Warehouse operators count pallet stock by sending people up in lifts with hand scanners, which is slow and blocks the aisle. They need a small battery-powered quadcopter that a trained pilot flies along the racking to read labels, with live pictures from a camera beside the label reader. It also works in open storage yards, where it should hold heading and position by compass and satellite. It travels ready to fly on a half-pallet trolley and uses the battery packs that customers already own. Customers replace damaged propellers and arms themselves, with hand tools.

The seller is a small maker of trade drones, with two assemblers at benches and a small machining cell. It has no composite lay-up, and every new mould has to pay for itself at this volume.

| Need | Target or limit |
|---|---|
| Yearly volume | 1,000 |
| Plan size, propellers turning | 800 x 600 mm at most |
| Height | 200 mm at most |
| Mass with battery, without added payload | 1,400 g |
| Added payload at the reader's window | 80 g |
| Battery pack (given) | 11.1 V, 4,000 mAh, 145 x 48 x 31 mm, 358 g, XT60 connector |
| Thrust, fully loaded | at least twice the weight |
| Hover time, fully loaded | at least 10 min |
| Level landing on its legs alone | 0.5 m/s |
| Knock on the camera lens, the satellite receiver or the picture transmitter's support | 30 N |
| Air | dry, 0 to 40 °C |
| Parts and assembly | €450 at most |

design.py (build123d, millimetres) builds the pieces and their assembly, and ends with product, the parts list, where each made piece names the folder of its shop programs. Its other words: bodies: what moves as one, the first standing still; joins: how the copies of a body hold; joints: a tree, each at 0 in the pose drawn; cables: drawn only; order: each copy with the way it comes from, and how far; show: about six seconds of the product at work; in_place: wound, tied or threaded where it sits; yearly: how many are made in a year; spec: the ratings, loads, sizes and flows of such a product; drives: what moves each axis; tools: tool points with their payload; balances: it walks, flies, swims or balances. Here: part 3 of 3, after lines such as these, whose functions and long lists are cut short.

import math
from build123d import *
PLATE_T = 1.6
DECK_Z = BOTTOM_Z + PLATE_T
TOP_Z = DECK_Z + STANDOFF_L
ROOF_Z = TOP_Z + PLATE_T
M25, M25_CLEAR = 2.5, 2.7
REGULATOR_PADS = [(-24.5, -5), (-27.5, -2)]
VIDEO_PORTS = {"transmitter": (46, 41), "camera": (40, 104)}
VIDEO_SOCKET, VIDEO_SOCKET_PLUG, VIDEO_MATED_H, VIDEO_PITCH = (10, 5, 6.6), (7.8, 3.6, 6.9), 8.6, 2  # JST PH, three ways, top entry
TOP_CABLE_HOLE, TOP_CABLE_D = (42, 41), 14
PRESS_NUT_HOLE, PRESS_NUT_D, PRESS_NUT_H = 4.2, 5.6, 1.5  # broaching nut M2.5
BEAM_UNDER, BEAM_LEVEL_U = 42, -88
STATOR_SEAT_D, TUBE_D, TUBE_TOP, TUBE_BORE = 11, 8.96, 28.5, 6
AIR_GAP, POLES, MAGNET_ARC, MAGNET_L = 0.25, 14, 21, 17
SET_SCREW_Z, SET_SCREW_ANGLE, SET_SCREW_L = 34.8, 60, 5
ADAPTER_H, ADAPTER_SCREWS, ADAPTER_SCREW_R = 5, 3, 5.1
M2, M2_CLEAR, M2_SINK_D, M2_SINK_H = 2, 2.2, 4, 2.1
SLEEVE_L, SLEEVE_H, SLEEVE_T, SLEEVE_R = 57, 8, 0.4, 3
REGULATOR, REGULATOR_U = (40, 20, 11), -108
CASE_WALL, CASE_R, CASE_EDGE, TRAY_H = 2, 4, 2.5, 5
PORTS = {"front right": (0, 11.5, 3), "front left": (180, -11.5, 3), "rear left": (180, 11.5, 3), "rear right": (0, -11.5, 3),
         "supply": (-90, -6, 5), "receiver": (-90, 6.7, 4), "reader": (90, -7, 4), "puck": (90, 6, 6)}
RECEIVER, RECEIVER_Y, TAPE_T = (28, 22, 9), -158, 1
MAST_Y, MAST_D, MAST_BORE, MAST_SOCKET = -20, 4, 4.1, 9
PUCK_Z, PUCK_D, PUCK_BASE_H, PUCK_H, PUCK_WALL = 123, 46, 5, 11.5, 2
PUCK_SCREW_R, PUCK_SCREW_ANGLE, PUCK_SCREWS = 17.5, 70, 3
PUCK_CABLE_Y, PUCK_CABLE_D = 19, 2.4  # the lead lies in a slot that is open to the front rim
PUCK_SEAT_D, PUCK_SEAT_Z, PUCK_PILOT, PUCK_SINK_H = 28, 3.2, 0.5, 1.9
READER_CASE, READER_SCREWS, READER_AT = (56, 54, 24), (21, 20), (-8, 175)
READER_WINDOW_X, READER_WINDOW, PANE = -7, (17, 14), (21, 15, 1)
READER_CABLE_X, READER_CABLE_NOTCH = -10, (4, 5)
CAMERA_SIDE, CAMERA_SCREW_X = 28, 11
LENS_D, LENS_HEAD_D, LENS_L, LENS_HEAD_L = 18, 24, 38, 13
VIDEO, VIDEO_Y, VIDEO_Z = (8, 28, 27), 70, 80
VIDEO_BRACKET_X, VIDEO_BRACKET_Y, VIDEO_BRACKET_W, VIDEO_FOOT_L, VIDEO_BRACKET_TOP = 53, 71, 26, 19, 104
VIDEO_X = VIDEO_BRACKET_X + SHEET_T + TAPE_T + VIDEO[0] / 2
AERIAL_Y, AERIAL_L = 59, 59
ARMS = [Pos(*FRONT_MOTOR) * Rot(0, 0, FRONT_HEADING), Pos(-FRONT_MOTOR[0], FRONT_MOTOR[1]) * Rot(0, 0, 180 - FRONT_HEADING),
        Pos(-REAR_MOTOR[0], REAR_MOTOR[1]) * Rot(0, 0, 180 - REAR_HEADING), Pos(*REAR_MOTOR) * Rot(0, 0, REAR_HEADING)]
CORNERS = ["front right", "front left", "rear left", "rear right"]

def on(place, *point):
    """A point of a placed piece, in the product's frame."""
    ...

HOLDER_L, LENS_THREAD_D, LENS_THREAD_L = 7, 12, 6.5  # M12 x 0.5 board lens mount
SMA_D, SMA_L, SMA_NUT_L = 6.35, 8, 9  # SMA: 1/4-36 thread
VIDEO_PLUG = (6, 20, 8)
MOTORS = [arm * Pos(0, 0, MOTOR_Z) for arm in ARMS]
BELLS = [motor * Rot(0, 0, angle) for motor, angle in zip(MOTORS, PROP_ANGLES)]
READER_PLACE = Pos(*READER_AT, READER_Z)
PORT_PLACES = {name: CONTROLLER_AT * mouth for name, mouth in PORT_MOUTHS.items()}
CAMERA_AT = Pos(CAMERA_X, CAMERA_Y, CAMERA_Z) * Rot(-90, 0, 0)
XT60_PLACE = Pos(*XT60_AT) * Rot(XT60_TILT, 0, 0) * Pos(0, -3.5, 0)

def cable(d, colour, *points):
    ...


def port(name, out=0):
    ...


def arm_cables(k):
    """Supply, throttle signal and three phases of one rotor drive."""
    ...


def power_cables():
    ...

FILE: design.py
def small_cables():
    left = lambda *points: [on(ARMS[2], *p) for p in points]
    end, level = REGULATOR_U - REGULATOR[0] / 2, BEAM_UNDER - SLEEVE_H - REGULATOR[2] / 2
    camera = lambda x, z=0: on(CAMERA_AT, x, -8, -HOLDER_L - PLATE_T - 3.5 - z)
    reader = on(READER_PLACE, READER_CABLE_X, -21.5, TRAY_H + PLATE_T + 1.7)
    cables = [cable(1.5, colour, (x, y, DECK_Z + 0.75), (x - 2, y - 2.5, DECK_Z + 1.2), (x - 5, y - 6.5, 22), *left((-191, v, 27), (-175, v, 27.5), (-150, v, 28), (end - 5, v, level), (end, v, level)))
              for colour, (x, y), v in zip(("red", "black"), REGULATOR_PADS, (0.5, -1.5))]
    cables.append(cable(2, "red", *left((end, 5, level), (end - 8, 5, level), (-155, 2, 24), (-175, 0.5, 22.5), (-192, 1.5, 22.5)), (-19, -9, 25.5), (-9, -2.5, 28), port("supply", 4), port("supply")))
    cables.append(cable(1.8, "black", (-11, RECEIVER_Y + RECEIVER[1] / 2, 10), (-11, -140, 10.5), (-12, -110, 11.5), (-12, -60, 11.5), (-5, -32, 10), (0, -20, 12), (0, -15.5, 17),
                        (0, -13, 23.5), (1, -8.5, 27.5), (4.5, -2, 28.5), port("receiver", 5), port("receiver")))
    puck_x, puck_y = port("puck")[0], MAST_Y + PUCK_CABLE_Y
    cables.append(cable(PUCK_CABLE_D, "grey", (0, puck_y, PUCK_Z + PUCK_SEAT_Z), (0, puck_y, PUCK_Z + 0.5), (0, -3.5, 118), (0, -9.5, 113.5), (0, -14.5, 107), (0, MAST_Y + 3.9, 98), (0, MAST_Y + 3.9, 84),
                        (0, -9, 70), (0, 2, 61), (0.5, 11, 52.5), (1, 23, 46), (-1, 45, 44.5), (puck_x, 66, 46), (puck_x, 76, 46), (puck_x, 82.3, 43.2), (puck_x, 85, 36.8), (puck_x, 82.4, 30.5),
                        port("puck", 6), port("puck")))
    cables.append(cable(2.2, "black", reader, (reader[0], 144, reader[2]), (-10, 120, 34), (4, 96, 31), port("reader", 6), port("reader")))
    mated = lambda name: [(*VIDEO_PORTS[name], DECK_Z + VIDEO_MATED_H + z) for z in (0, 5)]
    to_transmitter = [*mated("transmitter"), (*TOP_CABLE_HOLE, TOP_Z - 4), (*TOP_CABLE_HOLE, ROOF_Z + 1.5), (45, 44, 63), (53, 51, 64.5), (58.5, 58, 63.5),
                      (VIDEO_X, 66, 66), (VIDEO_X, 68, VIDEO_Z - VIDEO_PLUG[2])]
    to_camera = [*mated("camera"), (40.5, 107, 38), (44, 114, 46.5), (51.5, 122.5, 49), (58.5, 130, 49.8), camera(-0.5, 4.5), camera(0)]
    cables += [cable(1.4, colour, *[(x + k * VIDEO_PITCH, y, z) for x, y, z in way]) for way in (to_transmitter, to_camera) for colour, k in (("red", -1), ("yellow", 0), ("black", 1))]
    return cables


# ---------------------------------------------------------------- product

def numbered(name, first, count=1):
    return [f"{name}-{n}" for n in range(first, first + count)]


def each(name, k, count=1):
    """The copies of a piece that belong to rotor drive k."""
    return numbered(name, k * count + 1, count)


UP, DOWN = [0, 0, 1], [0, 0, -1]
PROPELLERS = ["Propeller CCW-1", "Propeller CW-1", "Propeller CCW-2", "Propeller CW-2"]
SOCKETS = [*numbered("Throttle socket", 1, 4), "Supply socket-1", *numbered("Socket", 1, 2), "Puck socket-1"]  # in the order of PORTS
PLUGS = [*numbered("Throttle plug", 1, 4), "Supply plug-1", *numbered("Plug", 1, 2), "Puck plug-1"]
POWER_PARTS = ["Main fuse-1", *numbered("Video socket", 1, 2)]
TIES = [["Cable tie-1", "Cable tie-5"], ["Cable tie-2", "Cable tie-6"], ["Cable tie-3", "Regulator tie-1"], ["Cable tie-4", "Cable tie-7"]]


def put(copies, way=UP, travel=30):
    return {"put": [copies] if isinstance(copies, str) else copies, "from": list(way), "travel": travel}


def tied(copies):
    return {"put": copies, "in_place": "tied"}


def heading_of(place, *direction):
    return [round(a - b, 6) for a, b in zip(on(place, *direction), on(place, 0, 0, 0))]


def plugged(*names):
    return [put(plug, heading_of(PORT_PLACES[name], 1, 0, 0), 6) for plug, name in zip(PLUGS, PORTS) if name in names]


def arm_inserts(k):
    return each("Insert", k, 2), numbered("Insert", 9 + 2 * k, 2) + numbered("Insert", 17 + 2 * k, 2)


def rotor_copies(k):
    single = ["Motor shaft", "Motor cap", "Flux ring", "Bearing spacer", "Preload washer", "Shim", "Shaft clip", "Set screw", "Propeller adapter", "Propeller washer", "Propeller nut"]
    return [c for name in single for c in each(name, k)] + each("Bearing inner ring", k, 2) + each("Magnet", k, POLES) + each("Adapter screw", k, ADAPTER_SCREWS) + [PROPELLERS[k]]


def drive_joins(k):
    n = k + 1
    joins = [[f"Stator core-{n}", f"Motor base-{n}", "glue"], [f"Motor shaft-{n}", f"Motor cap-{n}", "press"], [f"Flux ring-{n}", f"Motor cap-{n}", "glue"],
             [f"Heat shrink sleeve-{n}", f"Speed controller-{n}", "crimp"]]  # the sleeve is shrunk tight by heat
    joins += [[c, f"Motor shaft-{n}", "press"] for c in each("Bearing inner ring", k, 2)]  # a push fit, so the bell pulls out for service
    joins += [[c, f"Motor base-{n}", "press"] for c in each("Bearing outer ring", k, 2)]
    joins += [[c, f"Speed controller-{n}", "solder"] for c in each("Drive capacitor", k, 2)]
    joins += [[c, f"Flux ring-{n}", "glue"] for c in each("Magnet", k, POLES)]
    joins += [[c, f"Arm-{n}", "press"] for c in sum(arm_inserts(k), [])]  # knurled, and melted in with a hot tip
    return joins + [[tie, held, "tie"] for tie in TIES[k] for held in (f"Arm-{n}", f"Heat shrink sleeve-{n}")]


def drive_order(k):
    n, arm = k + 1, ARMS[k]
    outer, inner = each("Bearing outer ring", k, 2), each("Bearing inner ring", k, 2)
    lower, upper = arm_inserts(k)
    return [
        {"group": f"bell {n}", "steps": [{"put": [f"Motor cap-{n}"]}, put(f"Propeller adapter-{n}"), put(each("Adapter screw", k, ADAPTER_SCREWS)), put(f"Motor shaft-{n}", DOWN, 14),
                                         put(f"Set screw-{n}", heading_of(BELLS[k] * Rot(0, 0, SET_SCREW_ANGLE), 1, 0, 0), 14), put(f"Flux ring-{n}", DOWN, 35),
                                         put(each("Magnet", k, POLES), DOWN, 35)]},
        # A tube anvil reaches through the empty lower seat and backs the upper inner ring while the shaft goes in; the lower bearing follows, pushed on both its rings
        {"group": f"motor {n}", "steps": [{"put": [f"Motor base-{n}"]}, put([outer[1], inner[1]], UP, 10),
                                          put([f"Stator core-{n}", f"Stator winding-{n}"]), put(f"Bearing spacer-{n}", UP, 10), put(f"Preload washer-{n}", UP, 10),
                                          put(f"@bell {n}", UP, 40), put([outer[0], inner[0]], DOWN, 10), put(f"Shim-{n}", DOWN, 10),
                                          put(f"Shaft clip-{n}", heading_of(arm, -1, 0, 0), 20)]},
        {"group": f"speed controller {n}", "steps": [{"put": [f"Speed controller-{n}"]}, put(each("Drive capacitor", k, 2), heading_of(arm, -1, 0, 0), 10),
                                                     put(f"Heat shrink sleeve-{n}", heading_of(arm, 1, 0, 0), 60)]},
        {"group": f"arm {n}", "steps": [{"put": [f"Arm-{n}"]}, put(lower, DOWN, 10), put(upper, UP, 10), put(f"@motor {n}"), put(each("Motor screw", k, 4), DOWN, 60),
                                        put(f"@speed controller {n}", DOWN), *([put(["Regulator-1", "Regulator choke-1"], DOWN)] if k == 2 else []), tied(TIES[k])]},
        put(f"@arm {n}", UP, 60), put(each("Frame screw", k, 2), DOWN, 15), put(each("Bullet connector", k, 3), DOWN, 30)]


def made(folder, material, finish, **more):
    return {"folder": folder, "material": material, "finish": finish, **more}


def bought(name, material, finish, grams, **more):
    return {"bought": name, "material": material, "finish": finish, "grams": grams, **more}


def thread(male, d, pitch, start, end):
    return {"male": male, "d": d, "pitch": pitch, "from": list(start), "to": list(end)}


ALUMINIUM, MAST_ALLOY, NYLON = "aluminium 6061-T6", "aluminium 7075-T6", "PA6-GF30"
STATOR = "wound outrunner motor stator 2216, 12 teeth, 900 KV, 11.1 V, 17 A"
PACK = "lithium polymer flight battery 3S, 11.1 V, 4000 mAh, 25 C, with balance lead"
REGULATOR_UNIT = "step-down regulator module, 7 to 25 V in, 5.3 V 3 A out, with pack voltage sense output divided by 10, and ferrite choke"
SCANNER = "2D barcode scan engine with decoder board, 5 V 1.5 W, serial"
CAMERA = "board camera 28 x 28, 12 V 1 W, M12 lens holder"
LENS = "varifocal board lens 9 to 22 mm, M12 x 0.5"
TRANSMITTER = "video transmitter 5.8 GHz, 12 V 2 W, SMA socket, with lead connector"
WHIP = "whip aerial 5.8 GHz, SMA plug"
WEBBING = dict(material="fabric", finish="#55555a fabric", flexible=True)

product = {
    "name": "Warehouse inventory quadcopter",
    "yearly": 1000,
    "pieces": {
        "Bottom plate": made("bottom_plate", "FR4", "#2b2e28 plastic"),
        "Top plate": made("top_plate", "FR4", "#2b2e28 plastic"),
        "Nose plate": made("nose_plate", "FR4", "#222224 plastic"),
        "Battery stop": made("battery_stop", "FR4", "#2b2e28 plastic"),
        "Standoff": made("standoff", ALUMINIUM, "#d8262b anodised"),
        "Arm": made("arm", NYLON, "#8b8e94 plastic"),
        "Motor base": made("motor_base", ALUMINIUM, "aluminium"),
        "Motor cap": made("motor_cap", ALUMINIUM, "aluminium"),
        "Flux ring": made("flux_ring", "mild steel S235", "blackened steel"),
        "Motor shaft": made("motor_shaft", "stainless steel 420", "stainless steel"),
        "Bearing spacer": made("bearing_spacer", "brass C360", "brass"),
        "Propeller adapter": made("propeller_adapter", ALUMINIUM, "aluminium"),
        "Propeller CCW": made("propeller_ccw", NYLON, "#45474c plastic"),
        "Propeller CW": made("propeller_cw", NYLON, "#45474c plastic"),
        "Speed controller": made("speed_controller", "FR4", "green plastic"),
        "Flight board": made("flight_board", "FR4", "green plastic"),
        "Controller tray": made("controller_tray", "ABS", "#e0642a plastic"),
        "Controller lid": made("controller_lid", "ABS", "#e0642a plastic"),
        "Controller tape": made("controller_tape", "foam", "dark grey foam"),
        "Module tape": made("module_tape", "foam", "white foam"),
        "Battery pad": made("battery_pad", "foam", "dark grey foam"),
        "Stop pad": made("stop_pad", "foam", "dark grey foam"),
        "Reader pad": made("reader_pad", "foam", "dark grey foam"),
        "Mast foot": made("mast_foot", ALUMINIUM, "aluminium"),
        "Mast rod": made("mast_rod", MAST_ALLOY, "aluminium"),
        "Mast head": made("mast_head", ALUMINIUM, "aluminium"),
        "Puck base": made("puck_base", "ABS", "#77787e plastic"),
        "Puck dome": made("puck_dome", "ABS", "#e4e2e2 plastic"),
        "Damper": made("damper", "silicone", "#2a2a2c rubber"),
        "Damper pin": made("damper_pin", ALUMINIUM, "black anodised"),
        "Reader tray": made("reader_tray", "ABS", "#1e1e20 plastic"),
        "Reader lid": made("reader_lid", "ABS", "#1e1e20 plastic"),
        "Reader pane": made("reader_pane", "acrylic", "clear"),
        "Camera bracket": made("camera_bracket", "aluminium 5052-H32", "black anodised"),
        "Video bracket": made("video_bracket", "aluminium 5052-H32", "grey anodised"),
        "Insert": {"bought": "INSERT M2.5x4"},
        "Frame screw": {"bought": "ISO4762 M2.5x6"},
        "Bracket screw": {"bought": "ISO4762 M2.5x8"},
        "Nose screw": {"bought": "ISO4762 M3x10"},
        "Bracket nut": {"bought": "ISO10511 M3"},
        "Press nut": bought("broaching nut M2.5 for laminate, knurled shank, 4.2 hole", "steel", "zinc steel", 0.3,
                            threads=[thread(False, M25, 0.45, (0, 0, PRESS_NUT_H), (0, 0, -PRESS_NUT_H))]),
        "Grommet": bought("rubber grommet for a 14 mm hole, 14 x 10, 1.5 mm panel", "rubber", "black rubber", 1.06, flexible=True),
        "Motor screw": {"bought": "ISO4762 M3x10"},  # its tip stays inside the motor's base, 2 from the winding
        "Adapter screw": {"bought": "ISO4762 M2x8"},
        "Camera screw": {"bought": "ISO4762 M2x6"},
        "Set screw": {"bought": "ISO4026 M2x5"},
        "Case screw": {"bought": "TAPPING 2.2x9.5"},
        "Puck screw": {"bought": "TAPPING 2.2x6.5"},
        "Mast pin": bought("slotted spring pin ISO 8752 1.5 x 8, heavy duty, 1.58 kN", "spring steel", "blackened steel", 0.066, flexible=True),
        "Pin washer": bought("large or penny washer ISO7093 M3, 9 x 0.8, zinc steel", "steel", "zinc steel", 0.35),
        "Pin clip": {"bought": "DIN6799 2.3"},
        "Propeller washer": {"bought": "ISO7089 M5"},
        "Propeller nut": {"bought": "ISO7040 M5"},
        "Shaft clip": {"bought": "DIN6799 2.3"},
        "Bearing outer ring": {"bought": "BEARING 683"},
        "Bearing inner ring": {"bought": "BEARING 683"},
        "Shim": bought("shim ring 3 x 4.5 x 0.5, brass", "brass", "brass", 0.04),
        "Preload washer": bought("curved spring washer 3.2 x 8 x 0.15, 1.1 high, 7 N at 0.8", "spring steel", "blackened steel", 0.05, flexible=True),
        "Stator core": bought(STATOR, "silicon steel", "grey steel", 21),
        "Stator winding": bought(STATOR, "enamelled copper", "copper", 11),
        "Magnet": bought("arc magnet N42SH 17 x 4.4 x 1.3, nickel plated", "neodymium", "nickel", 0.73),
        "Heat shrink sleeve": bought("heat-shrink tube 2:1, 25 mm, 57 long", "polyolefin", "#84868a plastic", 1.4, flexible=True),
        "Power sleeve": bought("heat-shrink tube 2:1, 9.5 mm, 100 long", "polyolefin", "#6c6d73 plastic", 1, flexible=True),
        "Lead sleeve": bought("heat-shrink tube 2:1, 6.4 mm, 14 long", "polyolefin", "#6c6d73 plastic", 0.1, flexible=True),
        "Drive capacitor": bought("polymer electrolytic capacitor 220 uF 25 V, low ESR, 6.3 x 11", "aluminium can", "aluminium", 0.5),
        "Main fuse": bought("surface-mount fuse 60 A 75 V, 12.5 x 10 x 6.8", "thermoplastic and copper", "black plastic", 1.5),
        "Cable tie": bought("cable tie 2.5 x 160, nylon, 80 N", "pa66", "#84868a plastic", 0.4, flexible=True),
        "Regulator tie": bought("cable tie 2.5 x 200, nylon, 80 N", "pa66", "#84868a plastic", 0.5, flexible=True),
        "Lead tie": bought("cable tie 2.5 x 100, nylon, 80 N", "pa66", "#84868a plastic", 0.25, flexible=True),
        "Bullet connector": bought("bullet connector 3.5 mm, 40 A, plug and socket in sleeves", "brass", "#c9cacd plastic", 1.3),
        "Regulator": bought(REGULATOR_UNIT, "circuit board in a case", "#2a2a2e plastic", 12),
        "Regulator choke": bought(REGULATOR_UNIT, "ferrite", "#77787e plastic", 5),
        "Socket": bought("JST GH socket, 4 ways, side entry", "PA9T", "white plastic", 0.2),
        "Plug": bought("JST GH plug, 4 ways, keyed, with latch", "PBT", "white plastic", 0.15),
        "Throttle socket": bought("JST GH socket, 3 ways, side entry", "PA9T", "white plastic", 0.17),
        "Throttle plug": bought("JST GH plug, 3 ways, keyed, with latch", "PBT", "white plastic", 0.12),
        "Supply socket": bought("JST GH socket, 5 ways, side entry", "PA9T", "white plastic", 0.25),
        "Supply plug": bought("JST GH plug, 5 ways, keyed, with latch", "PBT", "white plastic", 0.18),
        "Video socket": bought("JST PH socket, 3 ways, top entry", "PA9T", "white plastic", 0.4),
        "Video plug": bought("JST PH plug, 3 ways, keyed", "PA66", "white plastic", 0.2),
        "USB socket": bought("USB micro-B socket, surface mount", "stainless steel and LCP", "stainless steel", 0.25),
        "Light pipe": bought("panel light pipe 3 x 9.5, with domed head", "polycarbonate", "clear", 0.1),
        "Puck socket": bought("JST GH socket, 6 ways, side entry", "PA9T", "white plastic", 0.3),
        "Puck plug": bought("JST GH plug, 6 ways, keyed, with latch", "PBT", "white plastic", 0.2),
        "Receiver": bought("radio control receiver 2.4 GHz with telemetry and inner aerial, 8 channels on one serial lead, 5 V 0.2 W", "circuit board in a case", "#ffb84a plastic", 8),
        "Satellite module": bought("GPS receiver and compass module with patch aerial, 5 V 0.3 W", "circuit board and ceramic", "green plastic", 12),
        "Video transmitter": bought(TRANSMITTER, "circuit board in a sleeve", "white plastic", 16,
                                    threads=[thread(True, SMA_D, 0.706, (0, AERIAL_Y - VIDEO_Y + 1.5, VIDEO[2] + 3), (0, AERIAL_Y - VIDEO_Y + 1.5, VIDEO[2] + SMA_L))]),
        "Video connector": bought(TRANSMITTER, "PA66", "#84868a plastic", 1),

        "Aerial plug": bought(WHIP, "brass", "gold", 3, threads=[thread(False, SMA_D, 0.706, (0, 0, 0), (0, 0, SMA_L - 3))]),
        "Aerial": bought(WHIP, "coaxial wire in a sleeve", "white plastic", 2),
        "Decoder board": bought(SCANNER, "circuit board", "green plastic", 16),
        "Scan engine": bought(SCANNER, "die-cast frame and optics", "black plastic", 12),
        "Lens holder": bought(CAMERA, "PPS", "black plastic", 4, threads=[thread(False, LENS_THREAD_D, 0.5, (0, 0, 0), (0, 0, -HOLDER_L))]
                              + [thread(False, M2, 0.4, (s * CAMERA_SCREW_X, 0, 0), (s * CAMERA_SCREW_X, 0, -HOLDER_L)) for s in (1, -1)]),
        "Camera board": bought(CAMERA, "circuit board", "#1f3324 plastic", 7),
        "Lens": bought(LENS, "aluminium and glass", "#26262b anodised", 26, threads=[thread(True, LENS_THREAD_D, 0.5, (0, 0, 0), (0, 0, -LENS_THREAD_L))]),
        "Lens glass": bought(LENS, "glass", "clear", 0.7),
        "Battery cells": bought(PACK, "lithium polymer pouches", "white plastic", 350),
        "Battery sleeve": bought(PACK, "PVC", "#38383a plastic", 8),
        "Battery strap": {"bought": "hook-and-loop strap 20 x 250", "grams": 4, **WEBBING},
        "Strap keeper": {"bought": "hook-and-loop tape 20 x 84", "grams": 1.5, **WEBBING},
        "Reader strap": {"bought": "hook-and-loop strap 20 x 220", "grams": 3.5, **WEBBING},
        "Reader band": {"bought": "hook-and-loop strap 20 x 230", "grams": 3.5, **WEBBING},
        "Battery connector": bought("XT60 socket connector, 60 A", "PA66 and gold-plated brass", "#ffe27a plastic", 3.5),
        "Power plug": bought("XT60 plug connector, 60 A", "PA66 and gold-plated brass", "#ffe27a plastic", 3.5),
        "Balance plug": bought("JST XH plug, 4 ways", "PA66", "white plastic", 0.5),
    },
    "bodies": {"frame": ["Bottom plate-1"], **{f"{corner} rotor": rotor_copies(k) for k, corner in enumerate(CORNERS)}},
    "joins": [
        *[join for k in range(4) for join in drive_joins(k)],
        ["Regulator tie-1", "Regulator-1", "tie"],
        ["Controller tape-1", "Bottom plate-1", "glue"], ["Controller tape-1", "Controller tray-1", "glue"],
        *[[socket, "Flight board-1", "solder"] for socket in [*SOCKETS, "USB socket-1"]], ["Light pipe-1", "Controller lid-1", "glue"],
        *[[part, "Bottom plate-1", "solder"] for part in POWER_PARTS],
        *[[plug, socket, "press"] for plug, socket in zip(PLUGS + numbered("Video plug", 1, 2), SOCKETS + numbered("Video socket", 1, 2))],  # held by latch and contacts
        ["Module tape-1", "Bottom plate-1", "glue"], ["Module tape-1", "Receiver-1", "glue"],
        ["Module tape-2", "Video bracket-1", "glue"], ["Module tape-2", "Video transmitter-1", "glue"],
        ["Mast rod-1", "Mast foot-1", "glue"], ["Mast rod-1", "Mast head-1", "glue"], ["Puck base-1", "Mast head-1", "glue"],
        ["Mast pin-1", "Mast foot-1", "press"], ["Mast pin-2", "Mast head-1", "press"],
        *[[nut, "Top plate-1", "press"] for nut in numbered("Press nut", 1, 4)],  # their knurls broach into the laminate
        ["Grommet-1", "Top plate-1", "snap"], ["Lead tie-1", "Standoff-3", "tie"], ["Lead tie-1", "Power sleeve-1", "tie"],
        ["Power sleeve-1", "Power plug-1", "crimp"], *[[sleeve, "Battery connector-1", "crimp"] for sleeve in numbered("Lead sleeve", 1, 2)],  # shrunk tight by heat
        *[[f"Damper-{n}", plate, "snap"] for n in range(1, 5) for plate in ("Bottom plate-1", "Nose plate-1")],
        *[[f"Damper pin-{n}", f"Damper-{n}", "press"] for n in range(1, 5)],
        ["Reader pad-1", "Nose plate-1", "glue"], ["Reader pane-1", "Reader lid-1", "glue"],
        ["Reader strap-1", "Nose plate-1", "tie"], ["Reader strap-1", "Reader lid-1", "tie"], ["Reader band-1", "Reader strap-1", "tie"],
        ["Battery pad-1", "Bottom plate-1", "glue"], ["Stop pad-1", "Battery stop-1", "glue"],
        *[[f"Battery strap-{n}", held, "tie"] for n in (1, 2) for held in ("Bottom plate-1", "Battery sleeve-1")],
        *[[f"Battery strap-{n}", "Strap keeper-1", "sew"] for n in (1, 2)],  # hook on loop, pressed on by hand
        ["Scan engine-1", "Decoder board-1", "solder"], ["Lens glass-1", "Lens-1", "glue"], ["Camera board-1", "Lens holder-1", "glue"],  # these come joined from their makers
        ["Battery connector-1", "Power plug-1", "press"],  # its sprung pins grip, and a hand parts it
    ],
    "joints": [{"name": f"{corner} rotor", "type": "hinge", "on": "frame", "moves": f"{corner} rotor", "at": on(motor, 0, 0, TUBE_TOP / 2), "axis": DOWN if k % 2 else UP}
               for k, (corner, motor) in enumerate(zip(CORNERS, MOTORS))],
    # 900 rpm/V is 0.0106 N m/A: 12 A rated, 17 A peak. A propeller takes 0.06 N m in hover at 5200 rpm, and 0.16 N m at 8500 rpm, where it lifts 9.9 N
    "drives": [{"joint": f"{corner} rotor", "by": [f"Stator core-{k + 1}", f"Flux ring-{k + 1}"], "rated": 0.12, "peak": 0.17, "speed": 51000, "brake": False}
               for k, corner in enumerate(CORNERS)],
    "tools": [{"on": "Nose plate-1", "at": on(READER_PLACE, READER_WINDOW_X, READER_CASE[1] / 2, 12), "payload_kg": 0.08}],
    "balances": True,  # it flies; at rest it stands on its four legs
    # 11.1 V from the battery, 16 A in hover and 60 A at most: 12 AWG leads and the XT60 pair to the bottom plate's 60 A fuse, then 18 AWG pairs to the speed controllers.
    # Each speed controller measures its current on a shunt: its firmware holds 17 A and cuts a stalled motor off, and the flight board's keeps the sum of the four under 60 A.
    # Each motor: three 20 AWG phase wires with bullet connectors from its speed controller, whose lead to the flight board carries throttle, current and their return.
    # The four throttle leads are cut so that each reaches only its own socket; new firmware for the speed controllers goes through them.
    # 5.3 V, 0.5 A and a tenth of the pack's voltage from the regulator (fused at 2 A) to the flight board. It feeds receiver, puck and reader, each through a resettable fuse.
    # 11.1 V, filtered and fused at 1 A each, to two sockets for the camera and the video transmitter; their yellow leads and a track carry the video signal between them.
    # The flight pack has no cut-out of its own. The flight board and the speed controllers measure it; landing at 3.5 V a cell and stopping at 3 V is left to their firmware.
    # The throttle, supply, receiver, puck and reader leads have several cores in one sheath. A USB socket on the left serves for set-up; a lamp and a buzzer tell the state.
    # There is no brake, encoder, fan or stop button: the pilot disarms by radio, and the XT60 pair isolates all.
    "cables": [*power_cables(), *[c for k in range(4) for c in arm_cables(k)], *small_cables()],
    # Every screw in a metal thread without a lock nut takes medium thread locker. Pads and tapes are cut from self-adhesive foam.
    # Each bell is balanced with a dab of epoxy putty under its cap before it goes on.
    "order": [
        {"put": ["Bottom plate-1"]}, put(POWER_PARTS, UP, 10),
        put(numbered("Standoff", 1, 8), UP, 20), put(numbered("Frame screw", 9, 8), DOWN, 15),
        *[step for k in range(4) for step in drive_order(k)],
        {"group": "flight board", "steps": [{"put": ["Flight board-1"]}, put([*SOCKETS, "USB socket-1"], UP, 10)]},
        {"group": "flight controller", "steps": [{"put": ["Controller tray-1"]}, put("@flight board", UP, 15), put("Controller lid-1"), put(numbered("Case screw", 1, 4), DOWN, 15),
                                                 put("Light pipe-1", UP, 15)]},
        put("Controller tape-1", UP, 45), put("@flight controller", UP, 45),
        put("Module tape-1", DOWN, 20), put("Receiver-1", DOWN, 20), *plugged(*CORNERS, "supply", "receiver"),
        put("Battery pad-1", UP, 45), {"group": "battery stop", "steps": [{"put": ["Battery stop-1"]}, put("Stop pad-1", [0, -1, 0], 10)]}, put("@battery stop", UP, 45),
        {"group": "reader lid", "steps": [{"put": ["Reader lid-1"]}, {"put": ["Reader pane-1"], "path": [[0, -3, 0], [0, 0, -25]]}]},
        {"group": "reader", "steps": [{"put": ["Reader tray-1"]}, put(["Decoder board-1", "Scan engine-1"], UP, 15), put("@reader lid"), put(numbered("Case screw", 5, 4), DOWN, 15)]},
        {"group": "nose", "steps": [{"put": ["Nose plate-1"]}, put("Camera bracket-1"), put(numbered("Nose screw", 1, 2), UP, 35), put(numbered("Bracket nut", 1, 2), DOWN, 10),
                                    put(["Lens holder-1", "Camera board-1"], [0, -1, 0], 50), put(numbered("Camera screw", 1, 2), [0, 1, 0], 30),
                                    put(["Lens-1", "Lens glass-1"], [0, 1, 0], 40), put("Reader pad-1"), put("@reader", UP, 40),
                                    tied(["Reader strap-1"]), tied(["Reader band-1"])]},
        put(numbered("Damper", 1, 4), UP, 15), put("@nose", UP, 45), put(numbered("Damper pin", 1, 4), DOWN, 25), put(numbered("Pin washer", 1, 4), UP, 10),
        put(numbered("Pin clip", 1, 4), [0, -1, 0], 8), *plugged("reader"), put("Video plug-2", UP, 10),
        {"group": "puck", "steps": [{"put": ["Puck base-1"]}, put("Satellite module-1"), put("Puck dome-1"), put(numbered("Puck screw", 1, PUCK_SCREWS), DOWN, 15)]},
        {"group": "top deck", "steps": [{"put": ["Top plate-1"]}, put(numbered("Press nut", 1, 4), DOWN, 10), put("Grommet-1", UP, 10), put("Mast foot-1"),
                                        put(numbered("Bracket screw", 1, 4), UP, 15), put("Mast rod-1"), put("Mast head-1"), put(numbered("Mast pin", 1, 2), [1, 0, 0], 20), put("@puck")]},
        put("@top deck", UP, 60), put(numbered("Frame screw", 17, 22), UP, 15), *plugged("puck"),
        put("Video bracket-1"), put(numbered("Bracket screw", 5, 2), UP, 55), put("Module tape-2", [1, 0, 0], 20),
        put(["Video transmitter-1", "Video connector-1"], [1, 0, 0], 25), put(["Aerial plug-1", "Aerial-1"], UP, 15), put("Video plug-1", UP, 10),
        put(["Battery cells-1", "Battery sleeve-1"], [0, -1, 0], 150), tied(numbered("Battery strap", 1, 2)), put("Strap keeper-1", DOWN, 15),
        put("Balance plug-1", [0, -1, 0], 20),
        {"group": "power lead", "steps": [{"put": ["Power plug-1"]}, {"put": ["Power sleeve-1"], "in_place": "threaded"}]}, put("@power lead", [1, 0, 0], 20), tied(["Lead tie-1"]),
        put(PROPELLERS), put(numbered("Propeller washer", 1, 4), UP, 15), put(numbered("Propeller nut", 1, 4), UP, 15),
        {"group": "battery lead", "steps": [{"put": ["Battery connector-1"]}, put(numbered("Lead sleeve", 1, 2), heading_of(XT60_PLACE, 0, -1, 0), 10)]},
        put("@battery lead", heading_of(XT60_PLACE, 0, -1, 0), 25),  # the battery is plugged in last, with hands clear of the propellers
    ],
    "show": [{"move": {f"{corner} rotor": turns * 360 for corner, turns in zip(CORNERS, all_turns)}, "seconds": seconds, "steady": True}
             for all_turns, seconds in (((1, 1, 1, 1), 1), ((6, 6, 6, 6), 2), ((11, 12, 12, 11), 2), ((13, 13, 13, 13), 1))],
    "spec": {"grams": 1400, "volts": 11.1,
             # Full thrust on a front and a rear arm, and a knock on the puck, the lens and the video bracket
             "loads": [*[{"on": f"Arm-{k + 1}", "newtons": 10, "way": UP, "at": on(MOTORS[k], 0, 0, 0)} for k in (0, 3)],
                       {"on": "Puck dome-1", "newtons": 30, "way": [1, 0, 0], "at": [0, MAST_Y, PUCK_Z + PUCK_H / 2]},
                       {"on": "Lens-1", "newtons": 30, "way": [0, -1, 0], "at": on(CAMERA_AT, 0, 0, LENS_L)},
                       {"on": "Video bracket-1", "newtons": 30, "way": [-1, 0, 0], "at": [VIDEO_BRACKET_X, VIDEO_BRACKET_Y, VIDEO_BRACKET_TOP]}]},
}
